**Visit note: ordnance clearance contractor**

The customer clears old munitions from building sites and depots, and builds its own field equipment. It wants a six-wheeled bomb disposal robot with an arm, a gripper and cameras, steered by radio, so that nobody has to walk up to a find. It plans 20 a year.

**Handling**
- Lift 15 kg at full reach, all round on level ground, and 50 kg with the arm drawn in.
- Reach 3.0 m above the ground.
- Grip things up to 300 mm wide.
- If the power fails, nothing held may drop. After an emergency stop the operator must still have a picture.
- The operator needs to see the way ahead, the way back and the gripper.

**Driving**
- 8 km/h on level ground, and turning on the spot on concrete.
- All six wheels stay on the ground with a 100 mm ridge under any one of them.
- Four hours of mixed work per charge.

**Size and surroundings**
- It passes a clear doorway of 1.0 m and travels in a van bay 2.1 m long.
- The tail lift calls for 300 kg.
- Rain, dust and hosing down: IP55.

**Given**
- The chargers are for 48 V systems.
- Their stores hold 16 x 6.50-8 run-flat tyres, and they want to use those.
- Their radiation probe has a foot with two M8 holes 30 mm apart.
- A blown wheel-drive fuse is changed in the field, without lifting out the batteries or the arm.

**Making and cost**
The aim is EUR 90,000 each for parts and labour. The customer's own machine and sheet-metal shop will build it. They have one aluminium welder, and no money for moulds or casting patterns.

# The design

## Three metres up, from a 2.1 m bay

The arm has to fold. The gripper needs 580 mm from wrist to fingertips, and the shoulder stands 720 mm above the ground.

| Question | Option | At the brief's limits | Result |
|---|---|---|---|
| Reach | Fixed upper arm, 1,370 mm | stowed length 1,866 + 400 = 2,266 mm | too long for the bay |
| | 970 mm plus a 400 mm telescope | 1,866 mm | chosen |
| Lower arm | One member, upper arm beside it | one elbow reducer bears about 1,030 N m; the larger size considered is rated 573 | overloaded |
| | Two members, upper arm folding between | two reducers share it | chosen |
| Wheels | Fixed to the hull | 100 mm under a middle wheel can leave the front one 200 mm in the air | loses grip |
| | Springs with 50 mm sag | arm out sideways, the hull rolls about 7°, a third of a metre at the gripper | too soft |
| | Rocking beams and a rolling front axle, all lockable | 445 × sin 16° = 123 mm between the wheels of a beam | chosen |

The lower arm is 645 mm long. Straight up, the tips reach 720 + 645 + 970 + 400 + 580 = 3,315 mm.

The stowed tube crosses the shoulder axis, so no shaft can run through there. Each turret cheek carries its own hollow reducer. One motor turns both through a cross shaft below the arm and two toothed belts.

## Why the suspension must lock

My weight tally is about 336 kg, an estimate. With 15 kg at full reach, the moment at the shoulder is 147 N × 2.555 m = 376 N m, plus about 720 N m for the arm itself: about 1,100 N m. Spread over 351 kg, this puts the centre of mass roughly 325 mm from the middle.

With free pivots the hull stands on a triangle that is only 357 × 445 / 667 = 238 mm wide to each side at the middle axle. It would fall over. Locked, it stands on tyres 357 mm aside.

The locks are hydraulic cylinders, shut without power. Each holds 13 kN on a 60 mm lever, about 680 N m at the worst end of travel. A third of the weight on one front tyre asks for 1.1 kN × 0.357 m = 390 N m. With the arm out over a front corner that tyre bears more, which has to be worked out.

The beams rock 16° each way. Their ends then rise beside the hull's flare, so a 4 mm chamfer on their inner edges keeps 4 mm of air there. Square edges would leave about 1 mm, which the stops' buffers could use up.

## What each joint needs and has

| Joint | Needs | Has |
|---|---|---|
| Wheel | skid turn at friction 0.55: 251 N × 0.208 m = 52 N m | 60 N m, 120 peak |
| Turret | full reach on a 20° slope, more than tipping allows: 1,100 × sin 20° = 376 N m | 120 × 60/17 = 423 N m before losses |
| Shoulder | about 1,100 N m | reducers 2 × 573 = 1,146 N m |
| Elbow | 490 N × 1.51 m = 740, plus about 290 own weight | reducers 2 × 515 = 1,030 N m; motors 2 × 1.1 × 656 = 1,443 before losses |
| Telescope | 50 kg and the wrist straight up: about 720 N | 1,260 N |
| Wrist pitch | 490 × 0.54 = 265 N m, plus the gripper | 315 N m |
| Wrist roll | 50 kg held 80 mm off axis: 39 N m | 22 × 46/24 = 42 N m before losses |
| Camera pan, tilt | small; the barrels straddle the tilt axis | 5 N m each |

The inner tube, 65 mm outside and 55 inside, sees about 440 N m at its bush with 50 kg. That is some 35 MPa with the key slot counted.

A crossed roller ring of 240 mm carries the turret. In each hub the tyre's middle plane falls between two taper roller bearings.

## A grip that holds without power

A Tr 12 x 2 screw moves a bronze crosshead, which rocks two cranked links. Its lead angle of 3.3° locks itself, so the jaws need no brake. The 200 mm links swing from −7° to 49° and open the pads by 350 mm.

At 6,000 N on the crosshead the pads press with 3,000 × 42 cos 28° / (200 cos 7°) = 560 N when nearly shut, and more when open. Holding 50 kg by friction then needs a coefficient of 0.44.

The worm drives of the camera head lock themselves. All other drives have brakes.

## Twenty a year without moulds

The cost aim rules out castings and favours repeats: six alike hub modules, three pivots with the same pins and bushes, and one small reducer type used three times. Only the hull and the mast need the aluminium welder.

| Pieces | Material | Process and what it asks |
|---|---|---|
| Hull, lid, flat covers | aluminium 5052-H32 | laser, some bent; 8 mm hull walls take threads directly |
| Beams, cheeks, arm members, elbow box | aluminium 6061-T6 | milled; pocket corners rounded for the cutter |
| Hub housings, rims, pedestal | aluminium 6061-T6 | turned |
| Wrist, palm, links, fingers | aluminium 7075-T6 | milled, plates by laser |
| Hub shafts, pivot pins, roll spindle | steel 42CrMo4 | turned |
| Slewing and roll gears | steel C45 | hobbed, teeth hardened |
| Pivot bushes, crosshead | phosphor bronze | turned; milled and screw-cut |
| Telescope guides | PTFE | turned |
| Rack | mild steel S235 | sawn tube and bent rod, welded |

Motors, reducers, bearings, lock cylinders, cameras, batteries and tyres are bought.

## Power, cables and the stop

Two 25.6 V, 50 Ah modules give 51 V. A two-channel stop button opens two contactors in the motor supply. The 12 V converters hang on the key switch instead, so the pictures stay.

Wheel cables pass through the hollow pivot pins. The arm's harness runs along the turret, shoulder, elbow and wrist axes, and a rolling loop follows the telescope.

## Building and opening it

1. Weld and coat the hull; fit pivots, beams and front axle with their hub modules.
2. Fit locks, electronics and mast while the hull is open.
3. Bolt on the deck with its slewing unit, then load the batteries.
4. Build the turret, lower the arm between the cheeks, and push the shoulder reducers in from outside.
5. Add wrist, gripper, camera head, covers, lid, rack and wheels.

The wheel-drive fuses hang under the power board, above a hatch in the floor with eight screws. Hatches in both sides, behind the middle wheels, open on the controls.

## Check against the brief

| Target | Verdict |
|---|---|
| 20 a year | served by processes without dedicated moulds |
| 1.0 m doorway | met: about 885 mm, over the tyres and the mast's plate |
| 2.1 m bay | met: 1,866 mm, fingertips to rack guard |
| 300 kg | missed: about 336 kg by tally |
| 15 kg all round, level | to be tested; on estimated weights, about 30 mm are left before tipping, and at the shoulder's rated torque only 4%, which the larger reducers below must widen |
| 50 kg drawn in | missed as yet: it hangs on friction, for the fingers have no ledges; the elbow, to be tested, has no margin at its rated torque, so a larger reducer has to be worked out |
| 3.0 m high | met: 3.3 m |
| 300 mm grip | met: 350 mm |
| Nothing drops without power | to be tested, with wet pads too |
| Picture after a stop | met by the separate supply |
| Views | met: nose, stern, gripper and zoom cameras |
| Steered by radio | radio and aerial are fitted; their range is to be tested |
| 8 km/h | met: 126 rpm × 1.31 m = 165 m/min; 165 × 0.06 = 9.9 km/h |
| Turn on concrete | met at friction 0.55; not shown on dry concrete, where 0.8 asks for 52 × 0.8 / 0.55 = 76 N m: within the peak, but how long the motors bear it has to be worked out |
| 100 mm ridge | met: under a middle wheel the beam tilts 13.0° and the hull 2.1° the other way, 15.1° in all against 16° of travel, where 15° would miss by about 1 mm; the others ask for less |
| Four hours | to be tested; 2,560 Wh allows 640 W on average, less because charging stops at nine tenths |
| IP55 | to be tested |
| 48 V, tyres, probe | tyres and probe met: 8 inch rims, M8 threads at 30 mm; the 51 V pack needs chargers that can be set to end at 54.4 V, which the buyer has still to confirm |
| Wheel-drive fuses | missed as a safe job, though batteries and arm stay in: the robot first drives onto blocks, since the hatch is only 145 mm above the ground; the main fuse is under the lid |
| EUR 90,000 | not costed; served by repeated modules and by milling and sheet work instead of castings, but parts and hours must be priced before release |

Weak spots, still open:
- At full stroke the telescope's guides are only 124 mm apart, centre to centre. 15 kg alone then puts 147 × 1.188 / 0.124 = 1,408 N on the inner one; if the PTFE's wear and creep, not yet worked out, prove too great, the guides must be longer.
- On slopes the controller must shorten the reach, and it must bar poses in which the arm would meet the hull or rack. Both limits have yet to be set and tried out before release.

Still missed; the model that follows has none of it yet, and all five hold up its release:

1. Give the fingers ledges that reach under heavy finds, so that 50 kg no longer hangs on friction; their shape has to be worked out.
2. The two shoulder reducers must share their load well, for neither could bear it alone. If one side fails the arm can fall, so take a size with a peak rating above 1,100 N m, not 1,029; it weighs more, and its seats in the cheeks and arm members have to be worked out. The elbow needs a larger size too, whose seats in the arm members and elbow box have to be worked out.
3. Fit a tilt sensor, and a load sensor in the arm, so that the controller stops the arm before the robot tips; the load sensor's place and the cables of both have to be worked out.
4. Move the wheel-drive fuses into sealed holders that open from outside the hull, so that nobody reaches under it; their place, their wiring and the power board have to be worked out.
5. Ask the buyer for ramps or a stronger tail lift, and keep the robot off this one. A hull 36 kg lighter would tip at full reach: 325 × 351 / 315 = 362 mm, past the tyres' 357.

design.py (build123d, millimetres) builds the pieces and their assembly, and ends with product, the parts list, where each made piece names the folder of its shop programs. Its other words: bodies: what moves as one, the first standing still; joins: how the copies of a body hold; joints: a tree, each at 0 in the pose drawn; stops: copies that meet at the end of a range; loops: pins that close a linkage; couples: gears, screws, belts and cables; rolls: how it runs on the floor; order: each copy with the way it comes from, and how far; show: about six seconds of the product at work; along: threaded on before the wire is fixed; carries: the load of its use; yearly: how many are made in a year; spec: the ratings, loads, sizes and flows of such a product; drives: what moves each axis; tools: tool points with their payload; harnesses: wires and cables with their ends, holds and runs, cut to length; tolerances: datums, sizes and fits that matter, by piece. Part 1 of 6:

FILE: design.py
"""Six-wheeled bomb disposal robot. It drives toward -y, its left side is +x, and the origin lies under the middle axle."""
import math

from build123d import *


# ---------------------------------------------------------------- sizes
# Screws and fits
PITCH = {3: 0.5, 4: 0.7, 5: 0.8, 6: 1, 8: 1.25, 10: 1.5, 12: 1.75}
CLEAR = {3: 3.4, 4: 4.5, 5: 5.5, 6: 6.6, 8: 9, 10: 11}
HEAD = {3: 5.5, 4: 7, 5: 8.5, 6: 10, 8: 13, 10: 16}
TAP_DEPTH = {3: 7, 4: 10, 5: 12, 6: 15, 8: 19, 10: 23}
WASHERS = {3: (3.2, 7, 0.5)}  # ISO 7089: bore, outside, thickness
KEYS = {4: (4, 2.5), 5: (5, 3), 6: (6, 3.5), 8: (7, 4)}  # DIN 6885, by width: height, depth in the shaft
PRESS = 0.02  # interference of pressed seats; seats, spigots and threads are masked when a piece is coated
CREST_CLEARANCE = 0.25  # of trapezoidal threads, DIN 103
SIDES = (1, -1)  # left, right
CORD, GROOVE = 1.5, (2, 1.15)  # O-rings, ISO 3601: the cord; the groove's width, and its depth under the bore that it seals in

# Wheels
TYRE_D, TYRE_W, TREAD_ROWS = 416, 165, 24
AXLE_Z, AXLE_PITCH, TRACK = TYRE_D / 2, 445, 714
BEAD_D, LIP_D = 203, 218  # 8 inch rim
RIM_BOLTS, WHEEL_BOLTS = (175, 12), (64, 6)  # circle, count
HUB_FACE = 235  # where the hub housings seat, from the middle
HUB_BOLTS, GEARBOX_BOLTS = (133, 6, 30), (90, 4, 45)
HUB_STUB_D, HUB_KEY = 25, (53, 25)  # the end that enters the gearbox; start and length of its two keys

# Suspension
BEAM_Y, BEAM_R, BEAM_IN, BEAM_PLATE = AXLE_PITCH / 2, 75, 156, 12
BEAM_SCREWS = [(x, y) for x in (-140, -47, 47, 140) for y in (-68, 68)] + [(x, 0) for x in (-290, 290)]
ROCK = {"left beam": 16, "right beam": 16, "front axle": 15}  # travel, each way
BOX_Y, BOX_Z, BOX_WALL, BOX_END = (-556, -336), (133, 303), 10, 20
BOX_SEAT = (8.5, BOX_END + 1)  # milled into each end of the extrusion: the wall that is left, depth
BOX_SCREW_X, EYE_X, HOOK_X, HOOK_Y = 205, 165, 44, -522
PIN_D, PIN_BOLTS = 50, (84, 6)
BLOCK_SCREWS = [(x, y) for x in (-44, 44) for y in (-38, 38)]
BLOCK_FEET = [(-42, 48), (42, 48)]
SIDE_STOP, NOSE_STOP = (75, 338.4), (100, 363.6)  # offset from the pivot, underside of the bracket
STOP_SCREWS, BUFFER_AT = [(-11, 63), (11, 63)], (0, 22)
# Pivot locks, from each pivot: x across it, y down, z into the hull from the wall's outer face
LOCK_LEVER, LOCK_LONG, LOCK_Z, LOCK_HEXAGON, NIPPLE_Z = 60, 210, (88, 103), 41, 35
BEAM_LEVER_ANGLE, BEAM_ANCHOR_DROP = -60, 15
ANCHOR_SCREWS = [(x, y) for x in (-32, 32) for y in (-39, 39)]

# Hull
WALL, BEND_R = 8, 12
LOW_W, TOP_W = 300, 380
FLOOR_Z, FLARE_Z, FRAME_Z, DECK_Z, BAY_Z, LID_Z = 150, (340, 380), 468, 480, 554, 560
NOSE_Y, BAY_Y, STERN_Y = -330, 119, 615
STERN_KNEE_Z, STERN_FOOT = 330, (546, 146)
DECK_SCREWS = [(x, y) for x in (-170, 170) for y in (-305, -180, -60, 88)] + [(x, y) for x in (-60, 60) for y in (-307, 88)]
LID_SCREWS = [(y, 507) for y in (255, 352, 449)] + [(156, 535)]
LUG_Y, LUG_Z = (175, 525), 505
LID_HOLES = LID_SCREWS + [(y + s * 20, LUG_Z) for y in LUG_Y for s in SIDES]
LID_GAP, PACKING = 2.3, 2  # between hull and skirt; the strip under the screws, which leaves room for its glue and two coats
LID_X = TOP_W / 2 + LID_GAP + 3
# Service hatches, behind the middle wheels and under the fuses: opening and its middle
SIDE_HATCH, SIDE_HATCH_AT, FLOOR_HATCH, FLOOR_HATCH_AT = (120, 120), (-160, 243), (190, 120), (0, 55)
HATCH_T, HATCH_LAP, HATCH_GROOVE = 5, 21, 2
OUTRIGGER_Y, OUTRIGGER_TOP, OUTRIGGER_TIP = (-215, 577), 500, 415
OUTRIGGER_BOLTS, OUTRIGGER_HOLES = (405, 440), range(250, 401, 30)
NOSE_LAMPS, NOSE_CAMERA = [(-155, 408), (155, 408)], (0, 392)
SIDE_SCREWS = [(y, 412) for y in (65, 463, 497)] + [(72, 450)]  # they close the tapped holes for accessories
STOP_BUTTON, KEY_SWITCH, CHARGE_SOCKET, STERN_CAMERA = (-70, 435), (45, 435), (-131, 405), (-60, 515)
TAIL_LAMPS, STERN_VENT, STERN_HANDLE = [(-150, 490), (150, 490)], (-131, 440), (45, 528)
ISOLATOR, ISOLATOR_SCREWS, HANDLE_SCREWS = (140, 410), (54, 2, 90), (120, 2)
FUSE_BLOCK, FUSE_SCREWS = (24, 476), (76, 2)  # inside the stern, under the lid
STERN_EYES = [(-70, 120), (70, 120)]  # across, down the slope
TETHER_EYE = (0, 368)
SKID_SCREWS = [(x, y) for x in (-26, 26) for y in (-60, 38)]  # from each eye
RIB_X, RIB_SCREW_Y = 148, (-215, -260)
MAST_GLAND, PROBE_GLAND = (530, 412), (-270, 425)
LEAD_CLIP = (TOP_W / 2 + 28, 424)  # the screw of the clip that keeps the mast's leads on the outrigger's leg, inboard of the tyre
TRAY_Z, TRAY_Y, TRAY_POSTS = 178, (-185, 108), [(x, y) for x in (-122, 122) for y in (-173, 58)]
FUSE_WINDOWS = [(-68, 88, 70, 98), (62, 88, 54, 98), (-38, 38, 12, 42)]  # in the tray, for the fuses under the power board
DUMP, DUMP_AT, DUMP_SCREWS = (220, 60, 24), (-72, 422), (240, 2)  # the brake resistor, whose heat sink is the left wall
SHELF_Z, SHELF_POSTS, SHELF_SPACER = 276, [(-110, 500), (110, 500)], 18
BATTERY, BATTERY_Y, TIE_Y = (270, 180, 215), (248, 432), (148, 532)

# Rack and mast
RACK_X, RACK_Z, RACK_Y = 130, 600, (310, 749)
RACK_FEET, RACK_BOLTS, RACK_BARS = (335, 400, 570), (220, 500), (345, 600)
GUARD = [(425, 660, 790), (372, 692, 612), (295, 755, RACK_Z)]  # the left half of the guard rod
GUARD_D, GUARD_BEND = 12, 30
MAST_X, MAST_Z, MAST_D, MAST_OFFSET = -280, (445, 1070), 40, 39
BLOCK_GLANDS = [(-58, 27), (-36, 27)]  # on the mast's block, for the satellite aerial's and the beacon's leads
STUB_X, STUB_TOP, WHIP_TOP, BEACON_Z, PUCK_OFFSET = 370, 590, 1738, 958, 112

# Turret
TURRET_Y, PEDESTAL_D, PEDESTAL_TOP, PEDESTAL_BOLTS = -135, 290, 534, (268, 12, 15)
RING_Z, RING_OUT, RING_IN = PEDESTAL_TOP - 28, (217, 12), (139, 12, 15)  # slewing ring 115 x 240 x 28
SLEW_MODULE, SLEW_TEETH, SLEW_GEAR_BOLTS = 3, (60, 17), (92, 6)
PINION_Y = TURRET_Y + SLEW_MODULE * sum(SLEW_TEETH) / 2
STOOL_Z, STOOL_POSTS = 422, [(-132, -55), (132, -55), (-90, 25), (90, 25)]
TURRET_Z, TURRET_FLOOR, TURRET_FLOOR_Y = 545, 20, (-259, 0)
CHEEK_X, COVER_X, CHEEK_R = (115, 130), 200, 88
CHEEK_SCREWS = [(y, TURRET_Z + 10) for y in range(-240, -19, 44)]
CHEEK_DOWELS, CARRIER_BOLTS = [(y, TURRET_Z + 10) for y in (-218, -42)], (47, 4, 45)
COVER_POSTS = [(-150, 600), (-8, 648), (-245, 585)]
CHEEK_PORT, HOOD_SCREWS = (-215, 603), (-90, 0, 90)
TORQUE_ARM = (28, -125)  # of the shoulder's gearmotor, from the cross shaft
CROSS_KEYS = [(-175.5, 12), (163.5, 12), (50, 32)]  # start and length, for the pulleys and the gearmotor
IDLER_AT, IDLER_THROW, IDLER_TAKES = (140, -31.5), 5, 1.7  # along and across a shoulder belt, eccentricity, slack taken up
HOOD_Y, HOOD_H, HOOD_X = (TURRET_FLOOR_Y[0] - 3, TURRET_FLOOR_Y[1] + 3), 88, CHEEK_X[0] - 2
HOOD_LAP, LAP_GAP = (HOOD_Y[0] + 7, HOOD_Y[0] + 29), 2  # the front cover laps over the hood, on a foam strip
HOOD_LAP_SCREWS, FRONT_H = [(x, sum(HOOD_LAP) / 2) for x in (-90, -30, 30, 90)], HOOD_H + LAP_GAP + 3
TURRET_DRAINS = [(s * 105, TURRET_FLOOR_Y[0] + 7) for s in SIDES]

# Arm
SHOULDER_Y, ARM_Z, LOWER_ARM, UPPER_ARM, STROKE = -200, 720, 645, 970, 400
MEMBER_X, MEMBER_H, HUB_R, ELBOW_R = (55, 107), 126, 78, 68
MEMBER_SCREWS = [(153 + 91 * k, y) for k in range(5) for y in (-49, 49)]
TIE_SCREWS = [(x, z) for x in (334, 426) for z in (68, 84)]
TUBE_D, INNER_D, TUBE_Z, TUBE_Y, INNER_Y = 80, 65, 15, (-735, -116), (-786, -207)  # from the elbow
TUBE_SEAT, TUBE_ROOT, TUBE_MOUTH = 79, 99, 20  # the outer tube's turned ends: diameter, length in the elbow box and in the wiper's cap
TUBE_ENDS = (TUBE_MOUTH + 1, TUBE_ROOT + 11)  # how far they are turned
BUSH_SEAT, CARRIER_SEAT = (70.5, 26), (56, 21)  # bored in the outer and in the inner tube: diameter, depth
ELBOW_BOX_Y, ELBOW_BOX_Z, ELBOW_BOX_W = (-225, 135), (-58, 72), 104
ELBOW_LID_SCREWS = [(s * x, y) for s in SIDES for x, y in ((34, -38), (34, 38), (30, 129))]
TUBE_SCREW_Y, KEY_Y, STALK_Y, UPRIGHT_Y = -143, -680, -268, -625
CAP_SCREWS, MEMBER_CLIPS = (118, 4, 45), (102, 295, 415, 535)
ELBOW_POST, CAP_NOTCH = (LOWER_ARM - 67.5, 8.5), (-63, -40, -11, 11, 5.5)  # where the cables climb over the elbow's pulley
CLAMP_SCREWS, UPRIGHT_SCREWS = [(-46, 0), (46, 0)], [(-28, 53), (0, 53), (28, 53)]
ACCESSORY_LUG, CABLE_BOX, ELBOW_VENT = (40, -181), (-20, 93), (10, -15)
CABLE_BOX_SCREWS = [(-14, 22), (14, 22), (15.5, -22), (-15.5, -22)]
ACCESSORY_SCREWS = [(ACCESSORY_LUG[0], ACCESSORY_LUG[1] + s * 35) for s in SIDES]
EAR_SCREWS, YOKE_TUBE_SCREWS = [(-26, 0), (26, 0)], (196, 218)
BUSH_SCREW_AT = 13
LOOP_X, LOOP_Z, CONDUIT_AT = 15.5, 15, (16.5, -16)  # moving and fixed leg of the rolling cable loop in the telescope
CONDUIT_LONG = TUBE_Y[1] - INNER_Y[1] + STROKE + 28
BELT_PITCH, SHOULDER_TEETH, ARM_TEETH, MOTOR_TEETH = 5, 48, 64, 16  # HTD 5M
SHOULDER_BELT, ELBOW_BELT, WRIST_BELT = 580, 1100, 450
ELBOW_MOTOR_D, WRIST_MOTOR_D = 94, 68
REDUCER_RATIO = 164
# Hollow cycloidal reducers: carrier, case and flange diameters, length, start of the case, flange seat, screws of class 12.9
BIG = dict(carrier=110, case=136, flange=159, long=56, start=7, seat=25, case_bolts=(148, 16, 11.25), case_m=6, bolts=(82, 8, 22.5), m=10)
SMALL = dict(carrier=84, case=106, flange=126, long=46, start=3, seat=24, case_bolts=(116, 16, 11.25), case_m=5, bolts=(64, 10), m=8)

# Wrist and gripper, from the pitch axis
WRIST_DROP, WRIST_R, WRIST_CHEEK_X, YOKE_Y = 5, 70, (58, 112), (165, 229)
YOKE_SCREWS = [(y, z) for y in (201, 219) for z in (-18, 58)]
YOKE_DOWELS = [(210, 0), (210, 40)]
WRIST_COVER_SCREWS = [(176, 59), (176, -18), (-51, 50), (52, 64), (52, -45)]
YOKE_GALLERY, TRUNNION_BOLTS = (176, TUBE_Z + WRIST_DROP), (62, 6)
WRIST_SOCKETS = [(170, 32), (170, 8)]
SOCKET_BLOCK_H, SOCKET_BLOCK_SCREWS = 20, [(147, 36), (147, 4)]
BODY_W, BODY_Y, BODY_Z = 110, (-56, 131), (-92, 56)
BODY_SCREWS = [(x, z) for x in (-44, 44) for z in (-81, 46)]
ROLL_MODULE, ROLL_TEETH = 1.5, (46, 24)
ROLL_DOWELS, ROLL_KEY = [(-45, -50), (45, 20)], (65, 14)  # start and length of the spindle's two keys
ROLL_Z = -ROLL_MODULE * sum(ROLL_TEETH) / 2
SLIP_POSTS, PALM_BOLTS = [(-27, -77), (27, -77)], (74, 6, 30)
ROLL_MOTOR_BOLTS, SLIP_RING_BOLTS = (43, 3, 90), (32, 2)
CRANK_PIVOT, GUIDE_PIVOT, LINK, CRANK = (68, 218), (36, 276), 200, 42  # across, along
JAW_ANGLE, TIP = (-7, 49), 580  # the links, shut and open
SWING = (JAW_ANGLE[1] - JAW_ANGLE[0]) / 2
CROSSHEAD, TOE_IN = (-20, 24), 0.2  # its ends, from the knuckles; the pads' tips meet first, by that angle
JAW_NUT, JAW_NUT_RELIEF = (12, 2, 26), 13  # the crosshead's thread, Tr 12 x 2 to DIN 103, and its length; the bore beyond it
PALM_SCREWS = [(-28, 160), (28, 160), (-28, 171), (28, 171), (0, 300), (0, 312)]
PALM_DOWEL = (39.5, 165.5)  # two pins through both plates and the hub take the load's moment in shear
CAMERA_POST, POST_SCREW_SUNK = 26, 0.5  # the heads of the posts' screws lie that far under the face on which the crosshead slides
FINGER_SCREWS, GRIP_CAMERA_SCREWS = [(22, 506), (18, 536), (15, 566)], [(-14, 198), (14, 198)]

# Camera head
STALK_FOOT, STALK_TOP = (-272, 92), (-100, 362)  # from the elbow
STALK_LOCK = 20  # from the foot's pivot to the screw that locks it
STALK_DOWELS, LEVER_ANGLE = (-13, 20), 235  # along the stalk from the clamping lever's screw, two dowels keep the head upright
THUMB_SCREW, RING_SCREWS = (2, -58), [(0, -20), (0, 20)]
PAN_X, PAN_Y, PAN_Z, TILT_Z, TILT_DOWN = -30, 375, 1112, 1315, 26
HEAD_BASE, HEAD_BASE_Z, COLUMN_W, COLUMN_R = (184, 94), (23, 69), 100, 42
BASE_SCREWS = [(x, y) for x in (-60, 60) for y in (-37, 37)]
COLUMN_FEET = [(x, y) for x in (-35, 25) for y in (-25, 25)]
COLUMN_SCREWS = [(y, z) for y in (-37.5, 37.5) for z in (-115, -8)]
WORM_SCREWS = [(x, y) for x in (-20, 27) for y in (-20, 20)]
BARREL_X, BARREL_D, BEZEL_D, CAMERA_BARREL, LAMP_BARREL = 105, 78, 84, (-116, 92), (-90, 70)
SHADE_D, CAMERA_HOOD_D, RING_W = 86, 79, 54
# A barrel's bore: that of the tube, the seat of the O-ring, and the wider mouth in which this passes the screw holes
BARREL_BORE, BARREL_SEAT, BARREL_MOUTH = 70, (71, 21), (72, 10)
BARREL_SCREW, SPIGOT_SEAL, RING_SEALS = 5, 15.5, (-13, 13)  # from a barrel's end; on both sides of its cable hole
COLUMN_H = TILT_Z - PAN_Z - HEAD_BASE_Z[1] - 4
BRIDGE_Z, BRIDGE_SCREWS, FINDER_SCREWS = 48, [(62, -8), (62, 8)], [(0, -33), (0, 73)]

# Grease nipples of the pivots, DIN 71412 A M6
GREASE_NIPPLE_D = 6  # thread, major diameter
GREASE_NIPPLE_DEEP = 5.5  # length of the thread
GREASE_NIPPLE_AF = 7  # hexagon, across flats
GREASE_NIPPLE_BODY = 3  # height of the hexagon
GREASE_NIPPLE_ANGLE = 0  # the head's lean from the thread's axis
GREASE_NIPPLE_Z = 3  # height at which the head's axis leaves the thread's
GREASE_NIPPLE_OUT = 0  # along the head's axis to its foot
GREASE_NIPPLE_HEAD = 6.5  # diameter of the head's bead, which the coupler grips

# Rubber-lined P-clip of the mast's leads
P_CLIP_D, P_CLIP_W, P_CLIP_T = 6, 12, 0.8  # the bundle that it holds; width and thickness of the band
P_CLIP_LINER, P_CLIP_BEND = 1.5, 1.5  # thickness of the rubber; inner radius of the upper leg's bend
P_CLIP_SCREW, P_CLIP_END = 11.5, 17.5  # from the bundle's axis
P_CLIP_AXIS, P_CLIP_SEAT = P_CLIP_D / 2 + P_CLIP_LINER + P_CLIP_T, 2 * P_CLIP_T + 0.2  # above the face that it lies on

# Boards: length, width; their holes lie 4 in from the corners
DRIVER_BOARD, POWER_BOARD, CONTROL_BOARD = (90, 106), (200, 100), (110, 80)
TURRET_BOARD, ELBOW_BOARD, JUNCTION_BOARD = (130, 46), (72, 50), (60, 44)
PHASE_SOCKET, ARM_OUTLET, ARM_INLET = (35, 21.6, 90), (-26, -40, 0), (0, 13, 0)  # Mega-Fit, 4 ways: place and turn
DRIVER_X, FRONT_DRIVER_X, POWER_AT, CONTROL_AT = 113, 58, (0, 55), (-60, -135)
MIDDLE_POST = 14  # a fifth post under the power board, between its rows of fuses
TRAY_UNITS = [("Contactor", (85, -158), 0, 30), ("Contactor", (85, -93), 0, 30), ("Radio", (-70, -50), 0, 55)]  # place, turn, feet
TIE_POST = (13, TURRET_Y)
TURRET_BOARD_AT, ELBOW_BOARD_AT, HEAD_BOARD_AT = (0, -232), (0, 92), (0, -66)


# ---------------------------------------------------------------- sketches and features
PLANES = {"x": Plane.YZ, "y": Plane.XZ, "z": Plane.XY}  # sketches across x are drawn in (y, z), across y in (x, z)
WAYS = {"+x": (1, 0, 0), "-x": (-1, 0, 0), "+y": (0, 1, 0), "-y": (0, -1, 0), "+z": (0, 0, 1), "-z": (0, 0, -1)}
DOWNWARD = (Align.CENTER, Align.CENTER, Align.MAX)


def polar(r, angle, at=(0, 0)):
    return at[0] + r * math.cos(math.radians(angle)), at[1] + r * math.sin(math.radians(angle))


def circle_of(d, count, start=0, at=(0, 0)):
    return [polar(d / 2, start + 360 * k / count, at) for k in range(count)]


def corners_of(board, at=(0, 0)):
    return [(at[0] + i * (board[0] / 2 - 4), at[1] + j * (board[1] / 2 - 4)) for i in SIDES for j in SIDES] + [(at[0] + MIDDLE_POST, at[1])] * (board == POWER_BOARD)


def outline(*points, r=0):
    """A polygon; a third number at a corner is its radius, r that of all others."""
    with BuildSketch() as sketch:
        with BuildLine():
            Polyline(*[p[:2] for p in points], close=True)
        make_face()
        for x, y, radius in [(*p, r)[:3] for p in points]:
            if radius:
                fillet(sketch.vertices().sort_by_distance((x, y, 0))[0], radius)
    return sketch.sketch


def rect(x0, x1, y0, y1, r=0):
    return outline((x0, y0), (x1, y0), (x1, y1), (x0, y1), r=r)


def centred(w, h, r=0, at=(0, 0)):
    return rect(at[0] - w / 2, at[0] + w / 2, at[1] - h / 2, at[1] + h / 2, r)


def symmetric(*points, r=0):
    """A polygon from its half at +x."""
    return outline(*points, *[(-p[0], *p[1:]) for p in points[::-1]], r=r)


def discs(d, *centres):
    with BuildSketch() as sketch:
        with Locations(*(centres or [(0, 0)])):
            Circle(d / 2)
    return sketch.sketch


def link(a, b, d_a, d_b=None):
    """Two circles and the tangents between them."""
    r_a, r_b = d_a / 2, (d_b or d_a) / 2
    way = math.degrees(math.atan2(b[1] - a[1], b[0] - a[0]))
    side = math.degrees(math.acos((r_a - r_b) / math.dist(a, b)))
    with BuildSketch() as sketch:
        with BuildLine():
            first = ThreePointArc(polar(r_a, way + side, a), polar(r_a, way + 180, a), polar(r_a, way - side, a))
            second = ThreePointArc(polar(r_b, way - side, b), polar(r_b, way, b), polar(r_b, way + side, b))
            Line(first @ 1, second @ 0)
            Line(second @ 1, first @ 0)
        make_face()
    return sketch.sketch


def merged(*sketches, less=(), r=0):
    """Sketches united, others taken away, and every sharp corner rounded to r."""
    with BuildSketch() as sketch:
        for each in sketches:
            add(each)
        for each in less:
            add(each, mode=Mode.SUBTRACT)
        if r:
            ends = [(edge @ t, edge % t) for edge in sketch.edges() if not edge.is_closed for t in (0, 1)]
            ways = [(v, [way for at, way in ends if (at - Vector(v)).length < 1e-4]) for v in sketch.vertices()]
            fillet([v for v, pair in ways if len(pair) == 2 and pair[0].cross(pair[1]).length > 0.02], r)
    return sketch.sketch


def folded(points, t, r):
    """The section of a bent sheet: the metal lies left of the line through points, r is the inner radius."""
    p = [Vector(*q) for q in points]
    ways = [(b - a).normalized() for a, b in zip(p, p[1:])]
    near, far = [], []
    for at, before, after in zip(p, ways[:1] + ways, ways + ways[-1:]):
        turn = before.cross(after).Z
        other = at + Vector(0, 0, 1).cross(before + after) * (t / (1 + before.dot(after)))
        radii = (0, 0) if abs(turn) < 1e-6 else (r + t, r) if turn > 0 else (r, r + t)
        near.append((at.X, at.Y, radii[0]))
        far.append((other.X, other.Y, radii[1]))
    return outline(*near, *far[::-1])


def gear(module, teeth, backlash=0.1):
    """Involute teeth of 20 degrees, one of them on +x."""
    pitch = module * teeth / 2
    base, root, tip = pitch * math.cos(math.radians(20)), pitch - 1.25 * module, pitch + module
    involute = lambda r: math.degrees(math.tan(math.acos(min(base / r, 1))) - math.acos(min(base / r, 1)))
    half = lambda r: 90 / teeth - math.degrees(backlash / 2 / pitch) + involute(pitch) - involute(r)
    low = max(base, root)
    with BuildSketch() as sketch:
        with BuildLine():
            for middle in [360 * k / teeth for k in range(teeth)]:
                for s in SIDES:
                    ThreePointArc(*[polar(r, middle + s * half(r)) for r in (low, (low + tip) / 2, tip)])
                    if low > root:
                        Line(polar(root, middle + s * half(low)), polar(low, middle + s * half(low)))
                CenterArc((0, 0), tip, middle - half(tip), 2 * half(tip))
                CenterArc((0, 0), root, middle + half(low), 360 / teeth - 2 * half(low))
        make_face()
    return sketch.sketch


def pad(sketch, start, end, across="z", mode=Mode.ADD):
    way = Vector(WAYS["+" + across])
    extrude(Pos(way * min(start, end)) * (PLANES[across] * sketch), abs(end - start), dir=way, mode=mode)


def pocket(sketch, start, end, across="z"):
    pad(sketch, start, end, across, Mode.SUBTRACT)


def turned(*points):
    """A body of revolution about z from (diameter, z); a third number chamfers that corner."""
    p, profile = [Vector(q[0] / 2, q[1]) for q in points], []
    for k, q in enumerate(points):
        profile += [p[k] + (p[j % len(p)] - p[k]).normalized() * q[2] for j in (k - 1, k + 1)] if len(q) > 2 else [p[k]]
    revolve(Plane.XZ * outline(*[(v.X, v.Y) for v in profile]), Axis.Z)


def ring(bore, outside, start, end, edge=0):
    edges = (edge,) if edge else ()
    turned((bore, start), (outside, start, *edges), (outside, end, *edges), (bore, end))


def on(face, level, points=((0, 0),)):
    """Places on a face that looks along "+x" to "-z", each with its z pointing out of the metal."""
    k = "xyz".index(face[1])
    return [Plane((*p[:k], level, *p[k:]), x_dir=(0, 1, 0) if k == 0 else (1, 0, 0), z_dir=WAYS[face]).location for p in points]


def both(axis, level, points=((0, 0),)):
    return on("+" + axis, level, points) + on("-" + axis, -level, points)


def drill(places, d, depth):
    with Locations(*places):
        Cylinder(d / 2, depth, align=DOWNWARD, mode=Mode.SUBTRACT)


def dowel_holes(places, d=10):
    drill(places, d - PRESS, 1.5 * d)
    with Locations(*[at * Pos(0, 0, -1.5 * d) for at in places]):
        Cone(0, 0.48 * d, 0.3 * d, align=DOWNWARD, mode=Mode.SUBTRACT)


def tap(places, m, through=0, depth=0):
    """Tapped holes, through a wall of that thickness or blind."""
    drill(places, m, through or depth or TAP_DEPTH[m])
    if not through:
        drill(places, round(m - PITCH[m] + 0.01, 1), (depth or TAP_DEPTH[m]) + 2 * PITCH[m])


def countersink(places, m, through, sunk=0):
    drill(places, CLEAR[m], through)
    with Locations(*places):
        Cone(CLEAR[m] / 2, 1.12 * m + sunk, 1.12 * m + sunk - CLEAR[m] / 2, align=DOWNWARD, mode=Mode.SUBTRACT)


def counterbore(places, m, through, depth=0):
    drill(places, CLEAR[m], through)
    drill(places, HEAD[m] + 1, depth or m + 0.5)


def seat(places, d, depth, lead=0.5):
    """A bore with a lead-in chamfer."""
    drill(places, d, depth)
    with Locations(*places):
        Cone(d / 2, d / 2 + lead, lead, align=DOWNWARD, mode=Mode.SUBTRACT)


def groove(bore, z):
    """For an O-ring on a shaft along z, which seals in that bore."""
    pocket(merged(discs(bore + 1), less=[discs(bore - 2 * GROOVE[1])]), z - GROOVE[0] / 2, z + GROOVE[0] / 2)


def trapezoidal(d, pitch, at, turns, nut=False):
    """Cuts a right-hand thread to DIN 103 along the z of at; the flanks' play of 0.12 comes off the screw."""
    middle, s = d / 2 - pitch / 4, 1 if nut else -1
    radii = middle - s * (pitch / 4 + 0.2), middle + s * (pitch / 4 + CREST_CLEARANCE)
    half = [(r, pitch / 4 + 0.06 * (not nut) - s * (r - middle) * math.tan(math.radians(15))) for r in radii]
    with BuildLine(mode=Mode.PRIVATE) as path:
        Helix(pitch, pitch, middle)
    turn = sweep(Plane.XZ * outline(*half, *[(r, -z) for r, z in half[::-1]]), path.wire(), is_frenet=True, mode=Mode.PRIVATE)
    for first in (0, 1):
        add([at * Pos(0, 0, k * pitch) * turn for k in range(first, turns, 2)], mode=Mode.SUBTRACT)


def hexagon(flats):
    return outline(*circle_of(flats / math.cos(math.radians(30)), 6))


def flatted(d, flat):
    """The section of a shaft with a flat at +x, that far from its axis."""
    return merged(discs(d), less=[rect(flat, d, -d, d)])


def keyway(d, w, play=0.3):
    """The section of a hub's keyway at -x, on a shaft of d; without play, that of the key."""
    return rect(KEYS[w][1] - KEYS[w][0] - d / 2 - play, 1 - d / 2, -w / 2, w / 2)


def keyseats(d, w, start, end):
    """Two opposite keyseats in a shaft along z."""
    for s in SIDES:
        pocket(link((0, start), (0, end), w), s * (d / 2 - KEYS[w][1]), s * (d / 2 + 1), "x")


def wrapped(*wheels):
    """The outline round wheels (centre, radius), taken counter-clockwise; one of negative radius presses from outside."""
    spans = list(zip(wheels, wheels[1:] + wheels[:1]))
    leaves = [math.degrees(math.atan2(b[1] - a[1], b[0] - a[0]) - math.acos((r_a - r_b) / math.dist(a, b))) for (a, r_a), (b, r_b) in spans]
    with BuildSketch() as sketch:
        with BuildLine():
            for ((a, r_a), (b, r_b)), start, end in zip(spans, leaves[-1:] + leaves, leaves):
                wrap = (end - start) % 360 - 360 * (r_a < 0)
                ThreePointArc(*[polar(r_a, start + wrap * t, a) for t in (0, 0.5, 1)])
                Line(polar(r_a, end, a), polar(r_b, end, b))
        make_face()
    return sketch.sketch


def other_hand(part, plane=Plane.YZ):
    with BuildPart() as piece:
        add(part)
        mirror(about=plane, mode=Mode.REPLACE)
    return piece.part


def centre_distance(belt, teeth):
    big, small = (n * BELT_PITCH / math.pi for n in (teeth, MOTOR_TEETH))
    straight = belt - math.pi * (big + small) / 2
    return (straight + math.sqrt(straight ** 2 - 2 * (big - small) ** 2)) / 4


CROSS_Z = TURRET_Z + TURRET_FLOOR + 30
SHOULDER_SPAN, ELBOW_SPAN, WRIST_SPAN = centre_distance(SHOULDER_BELT - IDLER_TAKES, SHOULDER_TEETH), centre_distance(ELBOW_BELT, ARM_TEETH), centre_distance(WRIST_BELT, ARM_TEETH)
BELT_SLOPE = math.degrees(math.asin((CROSS_Z - ARM_Z) / SHOULDER_SPAN))
CROSS_Y = polar(SHOULDER_SPAN, BELT_SLOPE, (SHOULDER_Y, ARM_Z))[0]
IDLER_SCREW = polar(IDLER_AT[1], BELT_SLOPE + 90, polar(IDLER_AT[0] + IDLER_THROW, BELT_SLOPE, (SHOULDER_Y, ARM_Z)))
ELBOW_MOTOR, WRIST_MOTOR = (LOWER_ARM - ELBOW_SPAN, 0), polar(WRIST_SPAN, 10)
KNUCKLE, JAW_STROKE = polar(CRANK, 180 + SWING, CRANK_PIVOT), round(2 * CRANK * math.sin(math.radians(SWING)), 1)
JAW_STOP = (14, KNUCKLE[1] + JAW_STROKE + CROSSHEAD[1] + 5)  # the pins that the crosshead meets when the jaws are open
STALK_ANGLE = math.degrees(math.atan2(STALK_TOP[1] - STALK_FOOT[1], STALK_TOP[0] - STALK_FOOT[0]))
BEAM_LEVER = polar(LOCK_LEVER, BEAM_LEVER_ANGLE)
BEAM_ANCHOR = polar(LOCK_LONG, math.degrees(math.asin((BEAM_ANCHOR_DROP - BEAM_LEVER[1]) / LOCK_LONG)), BEAM_LEVER)
AXLE_ANCHOR = (-LOCK_LEVER, -LOCK_LONG)
STERN_SLOPE = Plane((0, STERN_Y, STERN_KNEE_Z), x_dir=(1, 0, 0), z_dir=(0, STERN_KNEE_Z - STERN_FOOT[1], STERN_FOOT[0] - STERN_Y)).location


# ---------------------------------------------------------------- hull
def stop_screws(centre, stop):
    return [(centre + s * stop[0] + x, stop[1] + z) for s in SIDES for x, z in STOP_SCREWS]


def hatch_outline(size, lap=0, at=(0, 0)):
    return centred(size[0] + 2 * lap, size[1] + 2 * lap, 15 + lap, at)


def hatch_screws(size, at=(0, 0)):
    x, y = size[0] / 2, size[1] / 2
    return [(at[0] + i * u, at[1] + j * v) for u, v in ((x + 13, y - 25), (x / 2, y + 13)) for i in SIDES for j in SIDES]


def hull_side(gland):
    inside = STERN_Y - WALL
    with BuildPart() as plate:
        pad(folded([(LOW_W / 2, FLOOR_Z), (LOW_W / 2, FLARE_Z[0]), (TOP_W / 2, FLARE_Z[1]), (TOP_W / 2, BAY_Z - WALL)], WALL, BEND_R), NOSE_Y + WALL, inside, "y")
        pocket(rect(NOSE_Y, BAY_Y + WALL, FRAME_Z - 10, BAY_Z), 0, TOP_W, "x")
        pocket(stern_section(), 0, TOP_W, "x")
        pocket(outline((STERN_FOOT[0] - 4, STERN_FOOT[1]), (STERN_Y, STERN_FOOT[1]), (STERN_Y - 4, STERN_KNEE_Z)), 0, TOP_W, "x")
        drill(on("+x", LOW_W / 2, [(BEAM_Y, AXLE_Z)]), 59, WALL)
        countersink(on("+x", LOW_W / 2, [(BEAM_Y + y, AXLE_Z + z) for y, z in BLOCK_SCREWS]), 8, WALL)
        tap(on("+x", TOP_W / 2, LID_HOLES + SIDE_SCREWS), 6, WALL)
        tap(on("+x", TOP_W / 2, stop_screws(BEAM_Y, SIDE_STOP)), 10, WALL)
        drill(on("+x", TOP_W / 2, [(y, z) for y in OUTRIGGER_Y for z in OUTRIGGER_BOLTS]), CLEAR[8], WALL)
        tap(on("+x", TOP_W / 2, [gland]), 16, WALL)
        pocket(hatch_outline(SIDE_HATCH, at=SIDE_HATCH_AT), 0, TOP_W, "x")
        tap(on("+x", LOW_W / 2, hatch_screws(SIDE_HATCH, SIDE_HATCH_AT)), 5, WALL)
    return plate.part


def make_left_hull_side():
    with BuildPart() as plate:
        add(hull_side(PROBE_GLAND))
        tap(on("+x", TOP_W / 2, circle_of(*DUMP_SCREWS, at=DUMP_AT)), 4, WALL)
    return plate.part


def make_right_hull_side():
    return other_hand(hull_side(MAST_GLAND))


def make_hull_floor():
    slope = (STERN_Y - STERN_FOOT[0]) / (STERN_KNEE_Z - STERN_FOOT[1])
    end = STERN_FOOT[0] + slope * (FLOOR_Z - STERN_FOOT[1]) - WALL * math.hypot(1, slope)
    feet = [(s * (LOW_W / 2 - z), BEAM_Y + x) for s in SIDES for x, z in BLOCK_FEET] + [(x, NOSE_Y + z) for x, z in BLOCK_FEET]
    with BuildPart() as plate:
        pad(rect(WALL - LOW_W / 2, LOW_W / 2 - WALL, NOSE_Y + WALL, end), 0, WALL)
        countersink(on("-z", 0, feet + SHELF_POSTS + [(x, BEAM_Y + BEAM_ANCHOR[0] + y) for x, y in ANCHOR_SCREWS]), 8, WALL)
        drill(on("-z", 0, [(s * (LOW_W / 2 - NIPPLE_Z), BEAM_Y) for s in SIDES] + [(0, NOSE_Y + NIPPLE_Z)]), 18, WALL)  # for a grease gun
        countersink(on("-z", 0, TRAY_POSTS), 6, WALL)
        pocket(hatch_outline(FLOOR_HATCH, at=FLOOR_HATCH_AT), 0, WALL)
        tap(on("-z", 0, hatch_screws(FLOOR_HATCH, FLOOR_HATCH_AT)), 5, WALL)
    return plate.part


def hatch(size):
    with BuildPart() as cover:  # its rim lies on the hull, and so sets the squeeze of the seal in its groove
        pad(hatch_outline(size, HATCH_LAP), 0, HATCH_T)
        pocket(merged(hatch_outline(size, 8.5), less=[hatch_outline(size, 1.5)]), 0, HATCH_GROOVE)
        countersink(on("+z", HATCH_T, hatch_screws(size)), 5, HATCH_T)
    return cover.part


def make_side_hatch():
    return hatch(SIDE_HATCH)


def make_floor_hatch():
    return hatch(FLOOR_HATCH)


def hatch_seal(size):
    with BuildPart() as seal:  # closed-cell EPDM, 3 thick, squeezed to 2
        pad(merged(hatch_outline(size, 8), less=[hatch_outline(size, 2)]), HATCH_GROOVE - 3, HATCH_GROOVE)
    return seal.part


def make_side_hatch_seal():
    return hatch_seal(SIDE_HATCH)


def make_floor_hatch_seal():
    return hatch_seal(FLOOR_HATCH)


def make_nose_plate():
    with BuildPart() as plate:
        pad(symmetric((LOW_W / 2, FLOOR_Z), (LOW_W / 2, FLARE_Z[0], BEND_R), (TOP_W / 2, FLARE_Z[1], BEND_R + WALL), (TOP_W / 2, FRAME_Z - 10)), 0, WALL, "y")
        drill(on("-y", 0, [(0, AXLE_Z)]), 59, WALL)
        countersink(on("-y", 0, [(x, AXLE_Z + z) for x, z in BLOCK_SCREWS]), 8, WALL)
        tap(on("-y", 0, stop_screws(0, NOSE_STOP)), 10, WALL)
        tap(on("-y", 0, NOSE_LAMPS + [NOSE_CAMERA]), 20, WALL)
    return plate.part


def stern_section():
    return folded([STERN_FOOT, (STERN_Y, STERN_KNEE_Z), (STERN_Y, BAY_Z - WALL)], WALL, BEND_R)


def make_stern_plate():
    with BuildPart() as plate:
        pad(stern_section(), -TOP_W / 2, TOP_W / 2, "x")
        for s in SIDES:
            extrude(STERN_SLOPE * outline((s * TOP_W / 2, 40), (s * TOP_W / 2, 200), (s * (LOW_W / 2 + 6), 200)), 2 * WALL, both=True, mode=Mode.SUBTRACT)
        drill(on("+y", STERN_Y, [STOP_BUTTON, KEY_SWITCH]), 22.3, WALL)  # 22 mm panel holes, IEC 60947-5-1
        tap(on("+y", STERN_Y, [STERN_CAMERA, CHARGE_SOCKET]), 20, WALL)
        tap([STERN_SLOPE * at for at in on("+z", 0, STERN_EYES)], 10, WALL)
        tap([STERN_SLOPE * Pos(*eye) * at for eye in STERN_EYES for at in on("+z", 0, SKID_SCREWS)], 6, WALL)
        tap(on("+y", STERN_Y, [TETHER_EYE]), 10, WALL)
        tap(on("+y", STERN_Y, TAIL_LAMPS), 16, WALL)
        tap(on("+y", STERN_Y, [STERN_VENT]), 12, WALL)
        drill(on("+y", STERN_Y, [ISOLATOR]), 39, WALL)
        tap(on("+y", STERN_Y, circle_of(*ISOLATOR_SCREWS, at=ISOLATOR)), 5, WALL)
        drill(on("+y", STERN_Y, circle_of(*HANDLE_SCREWS, at=STERN_HANDLE)), CLEAR[6], WALL)
        tap(on("+y", STERN_Y, circle_of(*FUSE_SCREWS, at=FUSE_BLOCK)), 4, WALL)
    return plate.part


def make_skid_plate():
    with BuildPart() as plate:  # round each towing eye
        pad(rect(-36, 36, -70, 48, 10), 0, 6)
        drill(on("+z", 6), 30, 6)
        drill(on("+z", 6, SKID_SCREWS), CLEAR[6], 6)
    return plate.part


def make_deck_frame():
    with BuildPart() as plate:
        pad(merged(rect(-TOP_W / 2, TOP_W / 2, NOSE_Y, BAY_Y + WALL), less=[rect(-156, 156, -292, 70, 20)]), -10, 0)
        tap(on("+z", 0, DECK_SCREWS), 8, 10)
    return plate.part


def make_bulkhead():
    with BuildPart() as plate:
        pad(rect(-TOP_W / 2, TOP_W / 2, 0, BAY_Z - WALL - FRAME_Z), 0, WALL, "y")
    return plate.part


def make_bay_frame():
    with BuildPart() as plate:
        pad(merged(rect(-TOP_W / 2, TOP_W / 2, BAY_Y, STERN_Y), less=[rect(-160, 160, BAY_Y + 16, STERN_Y - 25, 15)]), -WALL, 0)
    return plate.part


def make_lid_gasket():
    with BuildPart() as gasket:  # closed-cell EPDM, 4.5 thick, squeezed to 3
        pad(merged(rect(-180, 180, BAY_Y + 3, STERN_Y - 4, 15), less=[rect(-172, 172, BAY_Y + 11, STERN_Y - 12, 7)]), 0, 4.5)
    return gasket.part


def make_lid():
    x, front = LID_X, BAY_Y - LID_GAP - 3
    with BuildPart() as lid:
        pad(folded([(x, 440), (x, LID_Z), (-x, LID_Z), (-x, 440)], 3, 3), front + 8, 556, "y")
        pad(folded([(STERN_Y, LID_Z), (front, LID_Z), (front, DECK_Z)], 3, 3), 7 - x, x - 7, "x")
        drill(both("x", x, LID_HOLES), 7, 3)
        drill(on("+z", LID_Z, [(s * RACK_X, y) for s in SIDES for y in RACK_BOLTS]), 6, 3)  # for clinch studs
    return lid.part


def make_lid_packing():
    with BuildPart() as strip:  # its sheet is chosen for each welded hull and its lid, from 1 to 3 thick
        pad(rect(LUG_Y[0] - 32, LUG_Y[1] + 30, LUG_Z - 12, LUG_Z + 42, 4), 0, PACKING, "x")
        drill(on("+x", PACKING, LID_HOLES), 8, PACKING)
    return strip.part


def make_strap_lug():
    with BuildPart() as lug:
        pad(merged(symmetric((28, 0), (28, 7, 2), (13, 7, 3.5), (13, 32, 8)), less=[rect(-7.5, 7.5, 10, 26, 4)]), -10, 10, "y")
        drill(on("+z", 7, [(-20, 0), (20, 0)]), CLEAR[6], 7)
        drill(on("+z", 12, [(-20, 0), (20, 0)]), 11, 5.5)
    return lug.part


def make_outrigger():
    root, top = TOP_W / 2, OUTRIGGER_TOP
    with BuildPart() as arm:
        pad(outline((root, 392), (LEAD_CLIP[0], 392, 4), (LEAD_CLIP[0], 435, 30), (root + 34, top - 36, 14), (OUTRIGGER_TIP, top - 36, 3), (OUTRIGGER_TIP, top, 3), (root, top)), -15, 15, "y")
        tap(on("-x", root, [(0, z) for z in OUTRIGGER_BOLTS]), 8)
        tap(on("+z", top, [(x, 0) for x in OUTRIGGER_HOLES]), 8)
        tap(on("+x", LEAD_CLIP[0], [(0, LEAD_CLIP[1])]), 5)
    return arm.part


def make_stop_bracket():
    with BuildPart() as block:  # it heels about its top edge, well above the screws
        pad(outline((0, 0), (43, 0, 2), (43, 26, 5), (16, 50, 8), (16, 95, 3), (0, 95)), -21, 21, "x")
        drill(on("+y", 16, STOP_SCREWS), CLEAR[10], 16)
        tap(on("-z", 0, [BUFFER_AT]), 8)
    return block.part


def make_electronics_tray():
    with BuildPart() as tray:
        pad(rect(-136, 136, *TRAY_Y, 10), 0, 4)
        drill(on("+z", 4, TRAY_POSTS), CLEAR[6], 4)
        pocket(merged(*[rect(*window) for window in FUSE_WINDOWS[:2]], r=5), 0, 4)
        pocket(rect(*FUSE_WINDOWS[2], 5), 0, 4)
        tap(on("+z", 4, corners_of(POWER_BOARD, POWER_AT) + corners_of(CONTROL_BOARD, CONTROL_AT)), 3, 4)
        tap(on("+z", 4, [p for _, at, turn, span in TRAY_UNITS for p in circle_of(2 * span, 2, turn, at)] + [TIE_POST]), 4, 4)
    return tray.part


def make_battery_shelf():
    with BuildPart() as shelf:
        pad(rect(-138, 138, TIE_Y[0] - 10, TIE_Y[1] + 10, 10), 0, 8)
        for y in BATTERY_Y:
            pocket(centred(150, 110, 15, (0, y)), 0, 8)
        countersink(on("+z", 8, shelf_screws()), 8, 8)
        tap(on("+z", 8, [(0, y) for y in TIE_Y]), 8, 8)
    return shelf.part


def shelf_screws():
    return SHELF_POSTS + [(s * (LOW_W / 2 - z), BEAM_Y + x) for s in SIDES for x, z in BLOCK_FEET]


def make_shelf_post():
    high = SHELF_Z - FLOOR_Z - WALL
    with BuildPart() as post:
        ring(0, 24, 0, high, 0.5)
        tap(on("+z", high) + on("-z", 0), 8)
    return post.part


def make_shelf_spacer():
    with BuildPart() as spacer:  # lifts the shelf over the levers of the locks
        ring(CLEAR[8], 20, 0, SHELF_SPACER, 0.5)
    return spacer.part


def make_battery_clamp():
    with BuildPart() as bar:
        pad(rect(-20, 20, TIE_Y[0] - 11, TIE_Y[1] + 11, 5), 0, 8)
        drill(on("+z", 8, [(0, y) for y in TIE_Y]), CLEAR[8], 8)
    return bar.part


# ---------------------------------------------------------------- suspension and wheels
def anchor_holes(places):
    """For the shoulder screw of a lock cylinder."""
    drill(places, 16, 13)
    tap([at * Pos(0, 0, -13) for at in places], 12, depth=22)


def pivot_block():
    with BuildPart() as block:  # y is down, and z runs into the hull from the wall's outer face
        pad(centred(110, 100, 6), WALL, 70)
        seat(on("+z", 70) + on("-z", WALL), 58, 62)
        tap(on("-z", WALL, BLOCK_SCREWS) + on("+y", 50, BLOCK_FEET), 8)
        tap(on("+y", 50, [(0, NIPPLE_Z)]), 6, depth=9)
        drill(on("+y", 50, [(0, NIPPLE_Z)]), 4, 23)
    return block.part


def make_side_pivot_block():
    with BuildPart() as block:  # the battery shelf stands on it
        add(pivot_block())
        tap(on("-y", -50, BLOCK_FEET), 8)
    return block.part


def make_front_pivot_block():
    x, y = AXLE_ANCHOR
    with BuildPart() as block:  # its horn carries the front axle's lock cylinder
        add(pivot_block())
        pad(outline((-55, 30), (-55, 0, 20), (x - 20, -50, 20), (x - 20, y - 20, 15), (x + 20, y - 20, 15), (x + 45, -50, 15), (10, -50), (10, -40), (-30, -40), (-50, 30)), 32, 70)
        pad(discs(32, AXLE_ANCHOR), 70, LOCK_Z[0] - 1)
        anchor_holes(on("+z", LOCK_Z[0] - 1, [AXLE_ANCHOR]))
    return block.part


def make_pivot_bush():
    with BuildPart() as bush:  # pressing closes its bore by 0.03, which leaves 0.06 of play
        turned((56, -5.9), (72, -5.9, 0.5), (72, 0), (58.04, 0), (58.04, 30, 0.8), (PIN_D, 30, 0.8), (PIN_D, -1.7), (56, -1.7))
    return bush.part


def make_pivot_pin():
    d, (start, end) = PIN_D - 0.09, LOCK_Z
    with BuildPart() as pin:  # M50 x 1.5 for the locknut, then a hexagon for the lock's lever
        turned((32, -26, 3), (100, -26, 0.5), (100, -16), (d, -16), (d, start, 0.8), (47.5, start), (47.5, end), (32, end, 1.5))
        pocket(merged(discs(PIN_D), less=[hexagon(LOCK_HEXAGON)]), start, end)
        tap(on("+z", -16, circle_of(*PIN_BOLTS)), 8, 10)
    return pin.part

def make_lock_lever():
    with BuildPart() as lever:
        pad(merged(link((0, 0), (LOCK_LEVER, 0), 72, 30), less=[hexagon(LOCK_HEXAGON - PRESS)]), *LOCK_Z)
        drill(on("+z", LOCK_Z[1], [(LOCK_LEVER, 0)]), 14, 15)
    return lever.part


def make_beam_anchor():
    half, eye = LOW_W / 2 - LOCK_Z[1] - 1, (0, AXLE_Z - BEAM_ANCHOR_DROP - FLOOR_Z - WALL)
    with BuildPart() as block:  # on the floor, between the lock cylinders of the two beams
        pad(symmetric((50, 0), (50, 14, 3), (25, 14, 10.5), (18, eye[1] + 18, 12)), -half, half, "x")
        anchor_holes(both("x", half, [eye]))
        tap(on("-z", 0, ANCHOR_SCREWS), 8, 15)
    return block.part


def make_beam():
    deep = HUB_FACE - BEAM_PLATE - BEAM_IN
    ends = (-BEAM_Y, 0), (BEAM_Y, 0)
    with BuildPart() as beam:
        pad(link(*ends, 2 * BEAM_R), 0, deep)
        chamfer(beam.edges().group_by(Axis.Z)[0], 4)  # clears the hull's flare at full travel
        pocket(link(*ends, 2 * BEAM_R - 28), 10, deep)
        seat(on("+z", 10), PIN_D, 10)
        countersink(on("-z", 0, circle_of(*PIN_BOLTS)), 8, 10)
        tap(on("+z", deep, BEAM_SCREWS), 6)
        drill(on("+z", deep, [p for end in ends for p in circle_of(*HUB_BOLTS, at=end) if abs(p[0]) > BEAM_Y - 1]), CLEAR[8], 3)  # room for the hub screws' tips
        tap(on("+z", 10, [p for s in SIDES for p in corners_of(DRIVER_BOARD, (s * DRIVER_X, 0))]), 3, depth=6)
    return beam.part


def make_beam_plate():
    ends = (-BEAM_Y, 0), (BEAM_Y, 0)
    with BuildPart() as plate:
        pad(link(*ends, 2 * BEAM_R), -BEAM_PLATE, 0)
        seat(on("+z", 0, ends), 112, BEAM_PLATE)
        counterbore(on("+z", 0, BEAM_SCREWS), 6, BEAM_PLATE)
        tap(on("+z", 0, [p for end in ends for p in circle_of(*HUB_BOLTS, at=end)]), 8, BEAM_PLATE)
    return plate.part


def axle_section(grow):
    """Across the front box, about the axle."""
    return rect(BOX_Y[0] + AXLE_PITCH - grow, BOX_Y[1] + AXLE_PITCH + grow, BOX_Z[0] - AXLE_Z - grow, BOX_Z[1] - AXLE_Z + grow, 18 + grow)


def axle_screws(x, sunk=0):
    return (on("-y", BOX_Y[0] + AXLE_PITCH + sunk, [(x, z) for z in range(-44, 65, 27)])
            + on("+z", BOX_Z[1] - AXLE_Z - sunk, [(x, -65), (x, 65)]) + on("-z", BOX_Z[0] - AXLE_Z + sunk, [(x, -65), (x, 65)]))


def make_axle_box():
    top, back = BOX_Z[1] - AXLE_Z, BOX_Y[1] + AXLE_PITCH
    with BuildPart() as box:
        pad(merged(axle_section(0), less=[axle_section(-BOX_WALL)]), BOX_END - HUB_FACE, HUB_FACE - BOX_END, "x")
        for s in SIDES:
            pocket(axle_section(-BOX_SEAT[0]), s * (HUB_FACE - BOX_END - BOX_SEAT[1]), s * HUB_FACE, "x")
        drill(axle_screws(BOX_SCREW_X) + axle_screws(-BOX_SCREW_X), CLEAR[6], BOX_WALL)
        drill(on("+y", back), PIN_D, BOX_WALL)
        countersink(on("+y", back, circle_of(*PIN_BOLTS)), 8, BOX_WALL)
        tap(on("+z", top, [(s * EYE_X, HOOK_Y + AXLE_PITCH) for s in SIDES]), 10, BOX_WALL)
        tap(on("+z", top, [(s * HOOK_X, HOOK_Y + AXLE_PITCH + y) for s in SIDES for y in (32, 54)]), 8, BOX_WALL)
        countersink(on("-z", BOX_Z[0] - AXLE_Z, [(0, -30), (0, 30)]), 6, BOX_WALL)
    return box.part


def make_left_axle_end():
    with BuildPart() as plate:
        pad(axle_section(2), -BOX_END, 0, "x")
        pad(axle_section(-BOX_SEAT[0] - 0.1), -2 * BOX_END, -BOX_END, "x")
        pocket(rect(-56, 56, -56, 74, 20), -2 * BOX_END, -BOX_END - 6, "x")
        seat(on("+x", 0), 112, 2 * BOX_END)
        tap(on("+x", 0, circle_of(*HUB_BOLTS)), 8, depth=14)
        tap(axle_screws(BOX_SCREW_X - HUB_FACE, BOX_SEAT[0] + 0.1), 6)
    return plate.part


def make_right_axle_end():
    return other_hand(make_left_axle_end())


def make_driver_carrier():
    with BuildPart() as plate:
        pad(centred(2 * FRONT_DRIVER_X + DRIVER_BOARD[1] + 6, DRIVER_BOARD[0] + 6, 6), 0, 6)
        tap(on("+z", 6, [(0, -30), (0, 30)]), 6, 6)
        tap(on("+z", 6, [p for s in SIDES for p in corners_of(DRIVER_BOARD[::-1], (s * FRONT_DRIVER_X, 0))]), 3, 6)
    return plate.part


def make_tow_hook():
    with BuildPart() as hook:
        pad(outline((66, 0), (66, 12, 3), (-8, 12, 11), (-12, 40, 10), (12, 44, 3), (10, 54, 3), (-27, 54, 20), (-20, 0)), -7.5, 7.5, "x")
        drill(on("+z", 12, [(0, 32), (0, 54)]), CLEAR[8], 12)
    return hook.part


def make_hub_housing():
    cup = 55 - PRESS
    with BuildPart() as hub:  # seats for two 32006 bearings and a 40 x 62 seal
        turned((102, -6, 1), (111.95, -6, 1), (111.95, 0), (150, 0), (150, 12, 1), (116, 12), (116, 88, 3), (72, 88), (72, 152, 1),
               (62, 152, 1), (62, 143), (cup, 143, 0.5), (cup, 124), (49, 124), (49, 109), (cup, 109), (cup, 92, 0.5), (60, 92), (60, 78, 0.5), (102, 78))
        drill(on("+z", 12, circle_of(*HUB_BOLTS)), CLEAR[8], 12)
        drill(on("+z", 88, circle_of(*GEARBOX_BOLTS)), CLEAR[6], 10)
    return hub.part


def make_hub_shaft():
    d, (start, long) = HUB_STUB_D - 0.02, HUB_KEY
    with BuildPart() as shaft:  # M30 x 1.5 behind the bearings, and a keyed end for the gearbox's hollow shaft
        turned((0, start), (d, start, 0.8), (d, 82.5), (29.97, 82.5, 1.2), (29.97, 94), (30.01, 95), (30.01, 141), (40, 141, 1), (40, 154), (82, 154), (82, 165, 0.5),
               (27.95, 165), (27.95, 184, 2), (0, 184))
        tap(on("+z", 165, circle_of(*WHEEL_BOLTS)), 10, 11)
        keyseats(HUB_STUB_D, 8, start - 1, start + long)
    return shaft.part


def make_rim_barrel():
    with BuildPart() as rim:
        turned((193, 51, 2), (LIP_D, 51, 1.5), (LIP_D, 57, 1.5), (BEAD_D, 57), (BEAD_D, 168, 1), (160, 168, 0.5), (160, 154), (193, 154))
        tap(on("+z", 168, circle_of(*RIM_BOLTS)), 6, 14)
    return rim.part


def make_rim_disc():
    with BuildPart() as rim:
        turned((28, 165, 0.5), (159.9, 165, 0.5), (159.9, 168), (BEAD_D, 168, 1), (BEAD_D, 187), (LIP_D, 187, 1.5), (LIP_D, 193, 1.5), (200, 193), (190, 178), (28, 178))
        drill(on("+z", 178, circle_of(*RIM_BOLTS)), CLEAR[6], 10)
        drill(on("+z", 178, circle_of(*WHEEL_BOLTS)), CLEAR[10], 13)
    return rim.part


# ---------------------------------------------------------------- rack and mast
def make_rack_base():
    with BuildPart() as bar:
        pad(rect(-15, 15, 200, 600, 4), 0, 6)
        drill(on("+z", 6, [(0, y) for y in RACK_BOLTS]), CLEAR[6], 6)
    return bar.part


def square_tube(long):
    with BuildPart() as tube:
        pad(merged(centred(20, 20), less=[centred(16, 16)]), 0, long)
    return tube.part


def make_rack_foot():
    return square_tube(RACK_Z - 10 - LID_Z - 6)


def make_rack_rail():
    return square_tube(RACK_Y[1] - RACK_Y[0])


def make_rack_bar():
    return square_tube(2 * RACK_X - 20)


def guard_points():
    return GUARD + [(-x, y, z) for x, y, z in GUARD[::-1]]


def make_guard_rod():
    with BuildPart() as rod:
        with BuildLine() as path:
            FilletPolyline(*guard_points(), radius=GUARD_BEND)
        with BuildSketch(Plane(GUARD[0], z_dir=Vector(GUARD[1]) - Vector(GUARD[0]))):
            Circle(GUARD_D / 2)
        sweep(path=path.wire())
    return rod.part
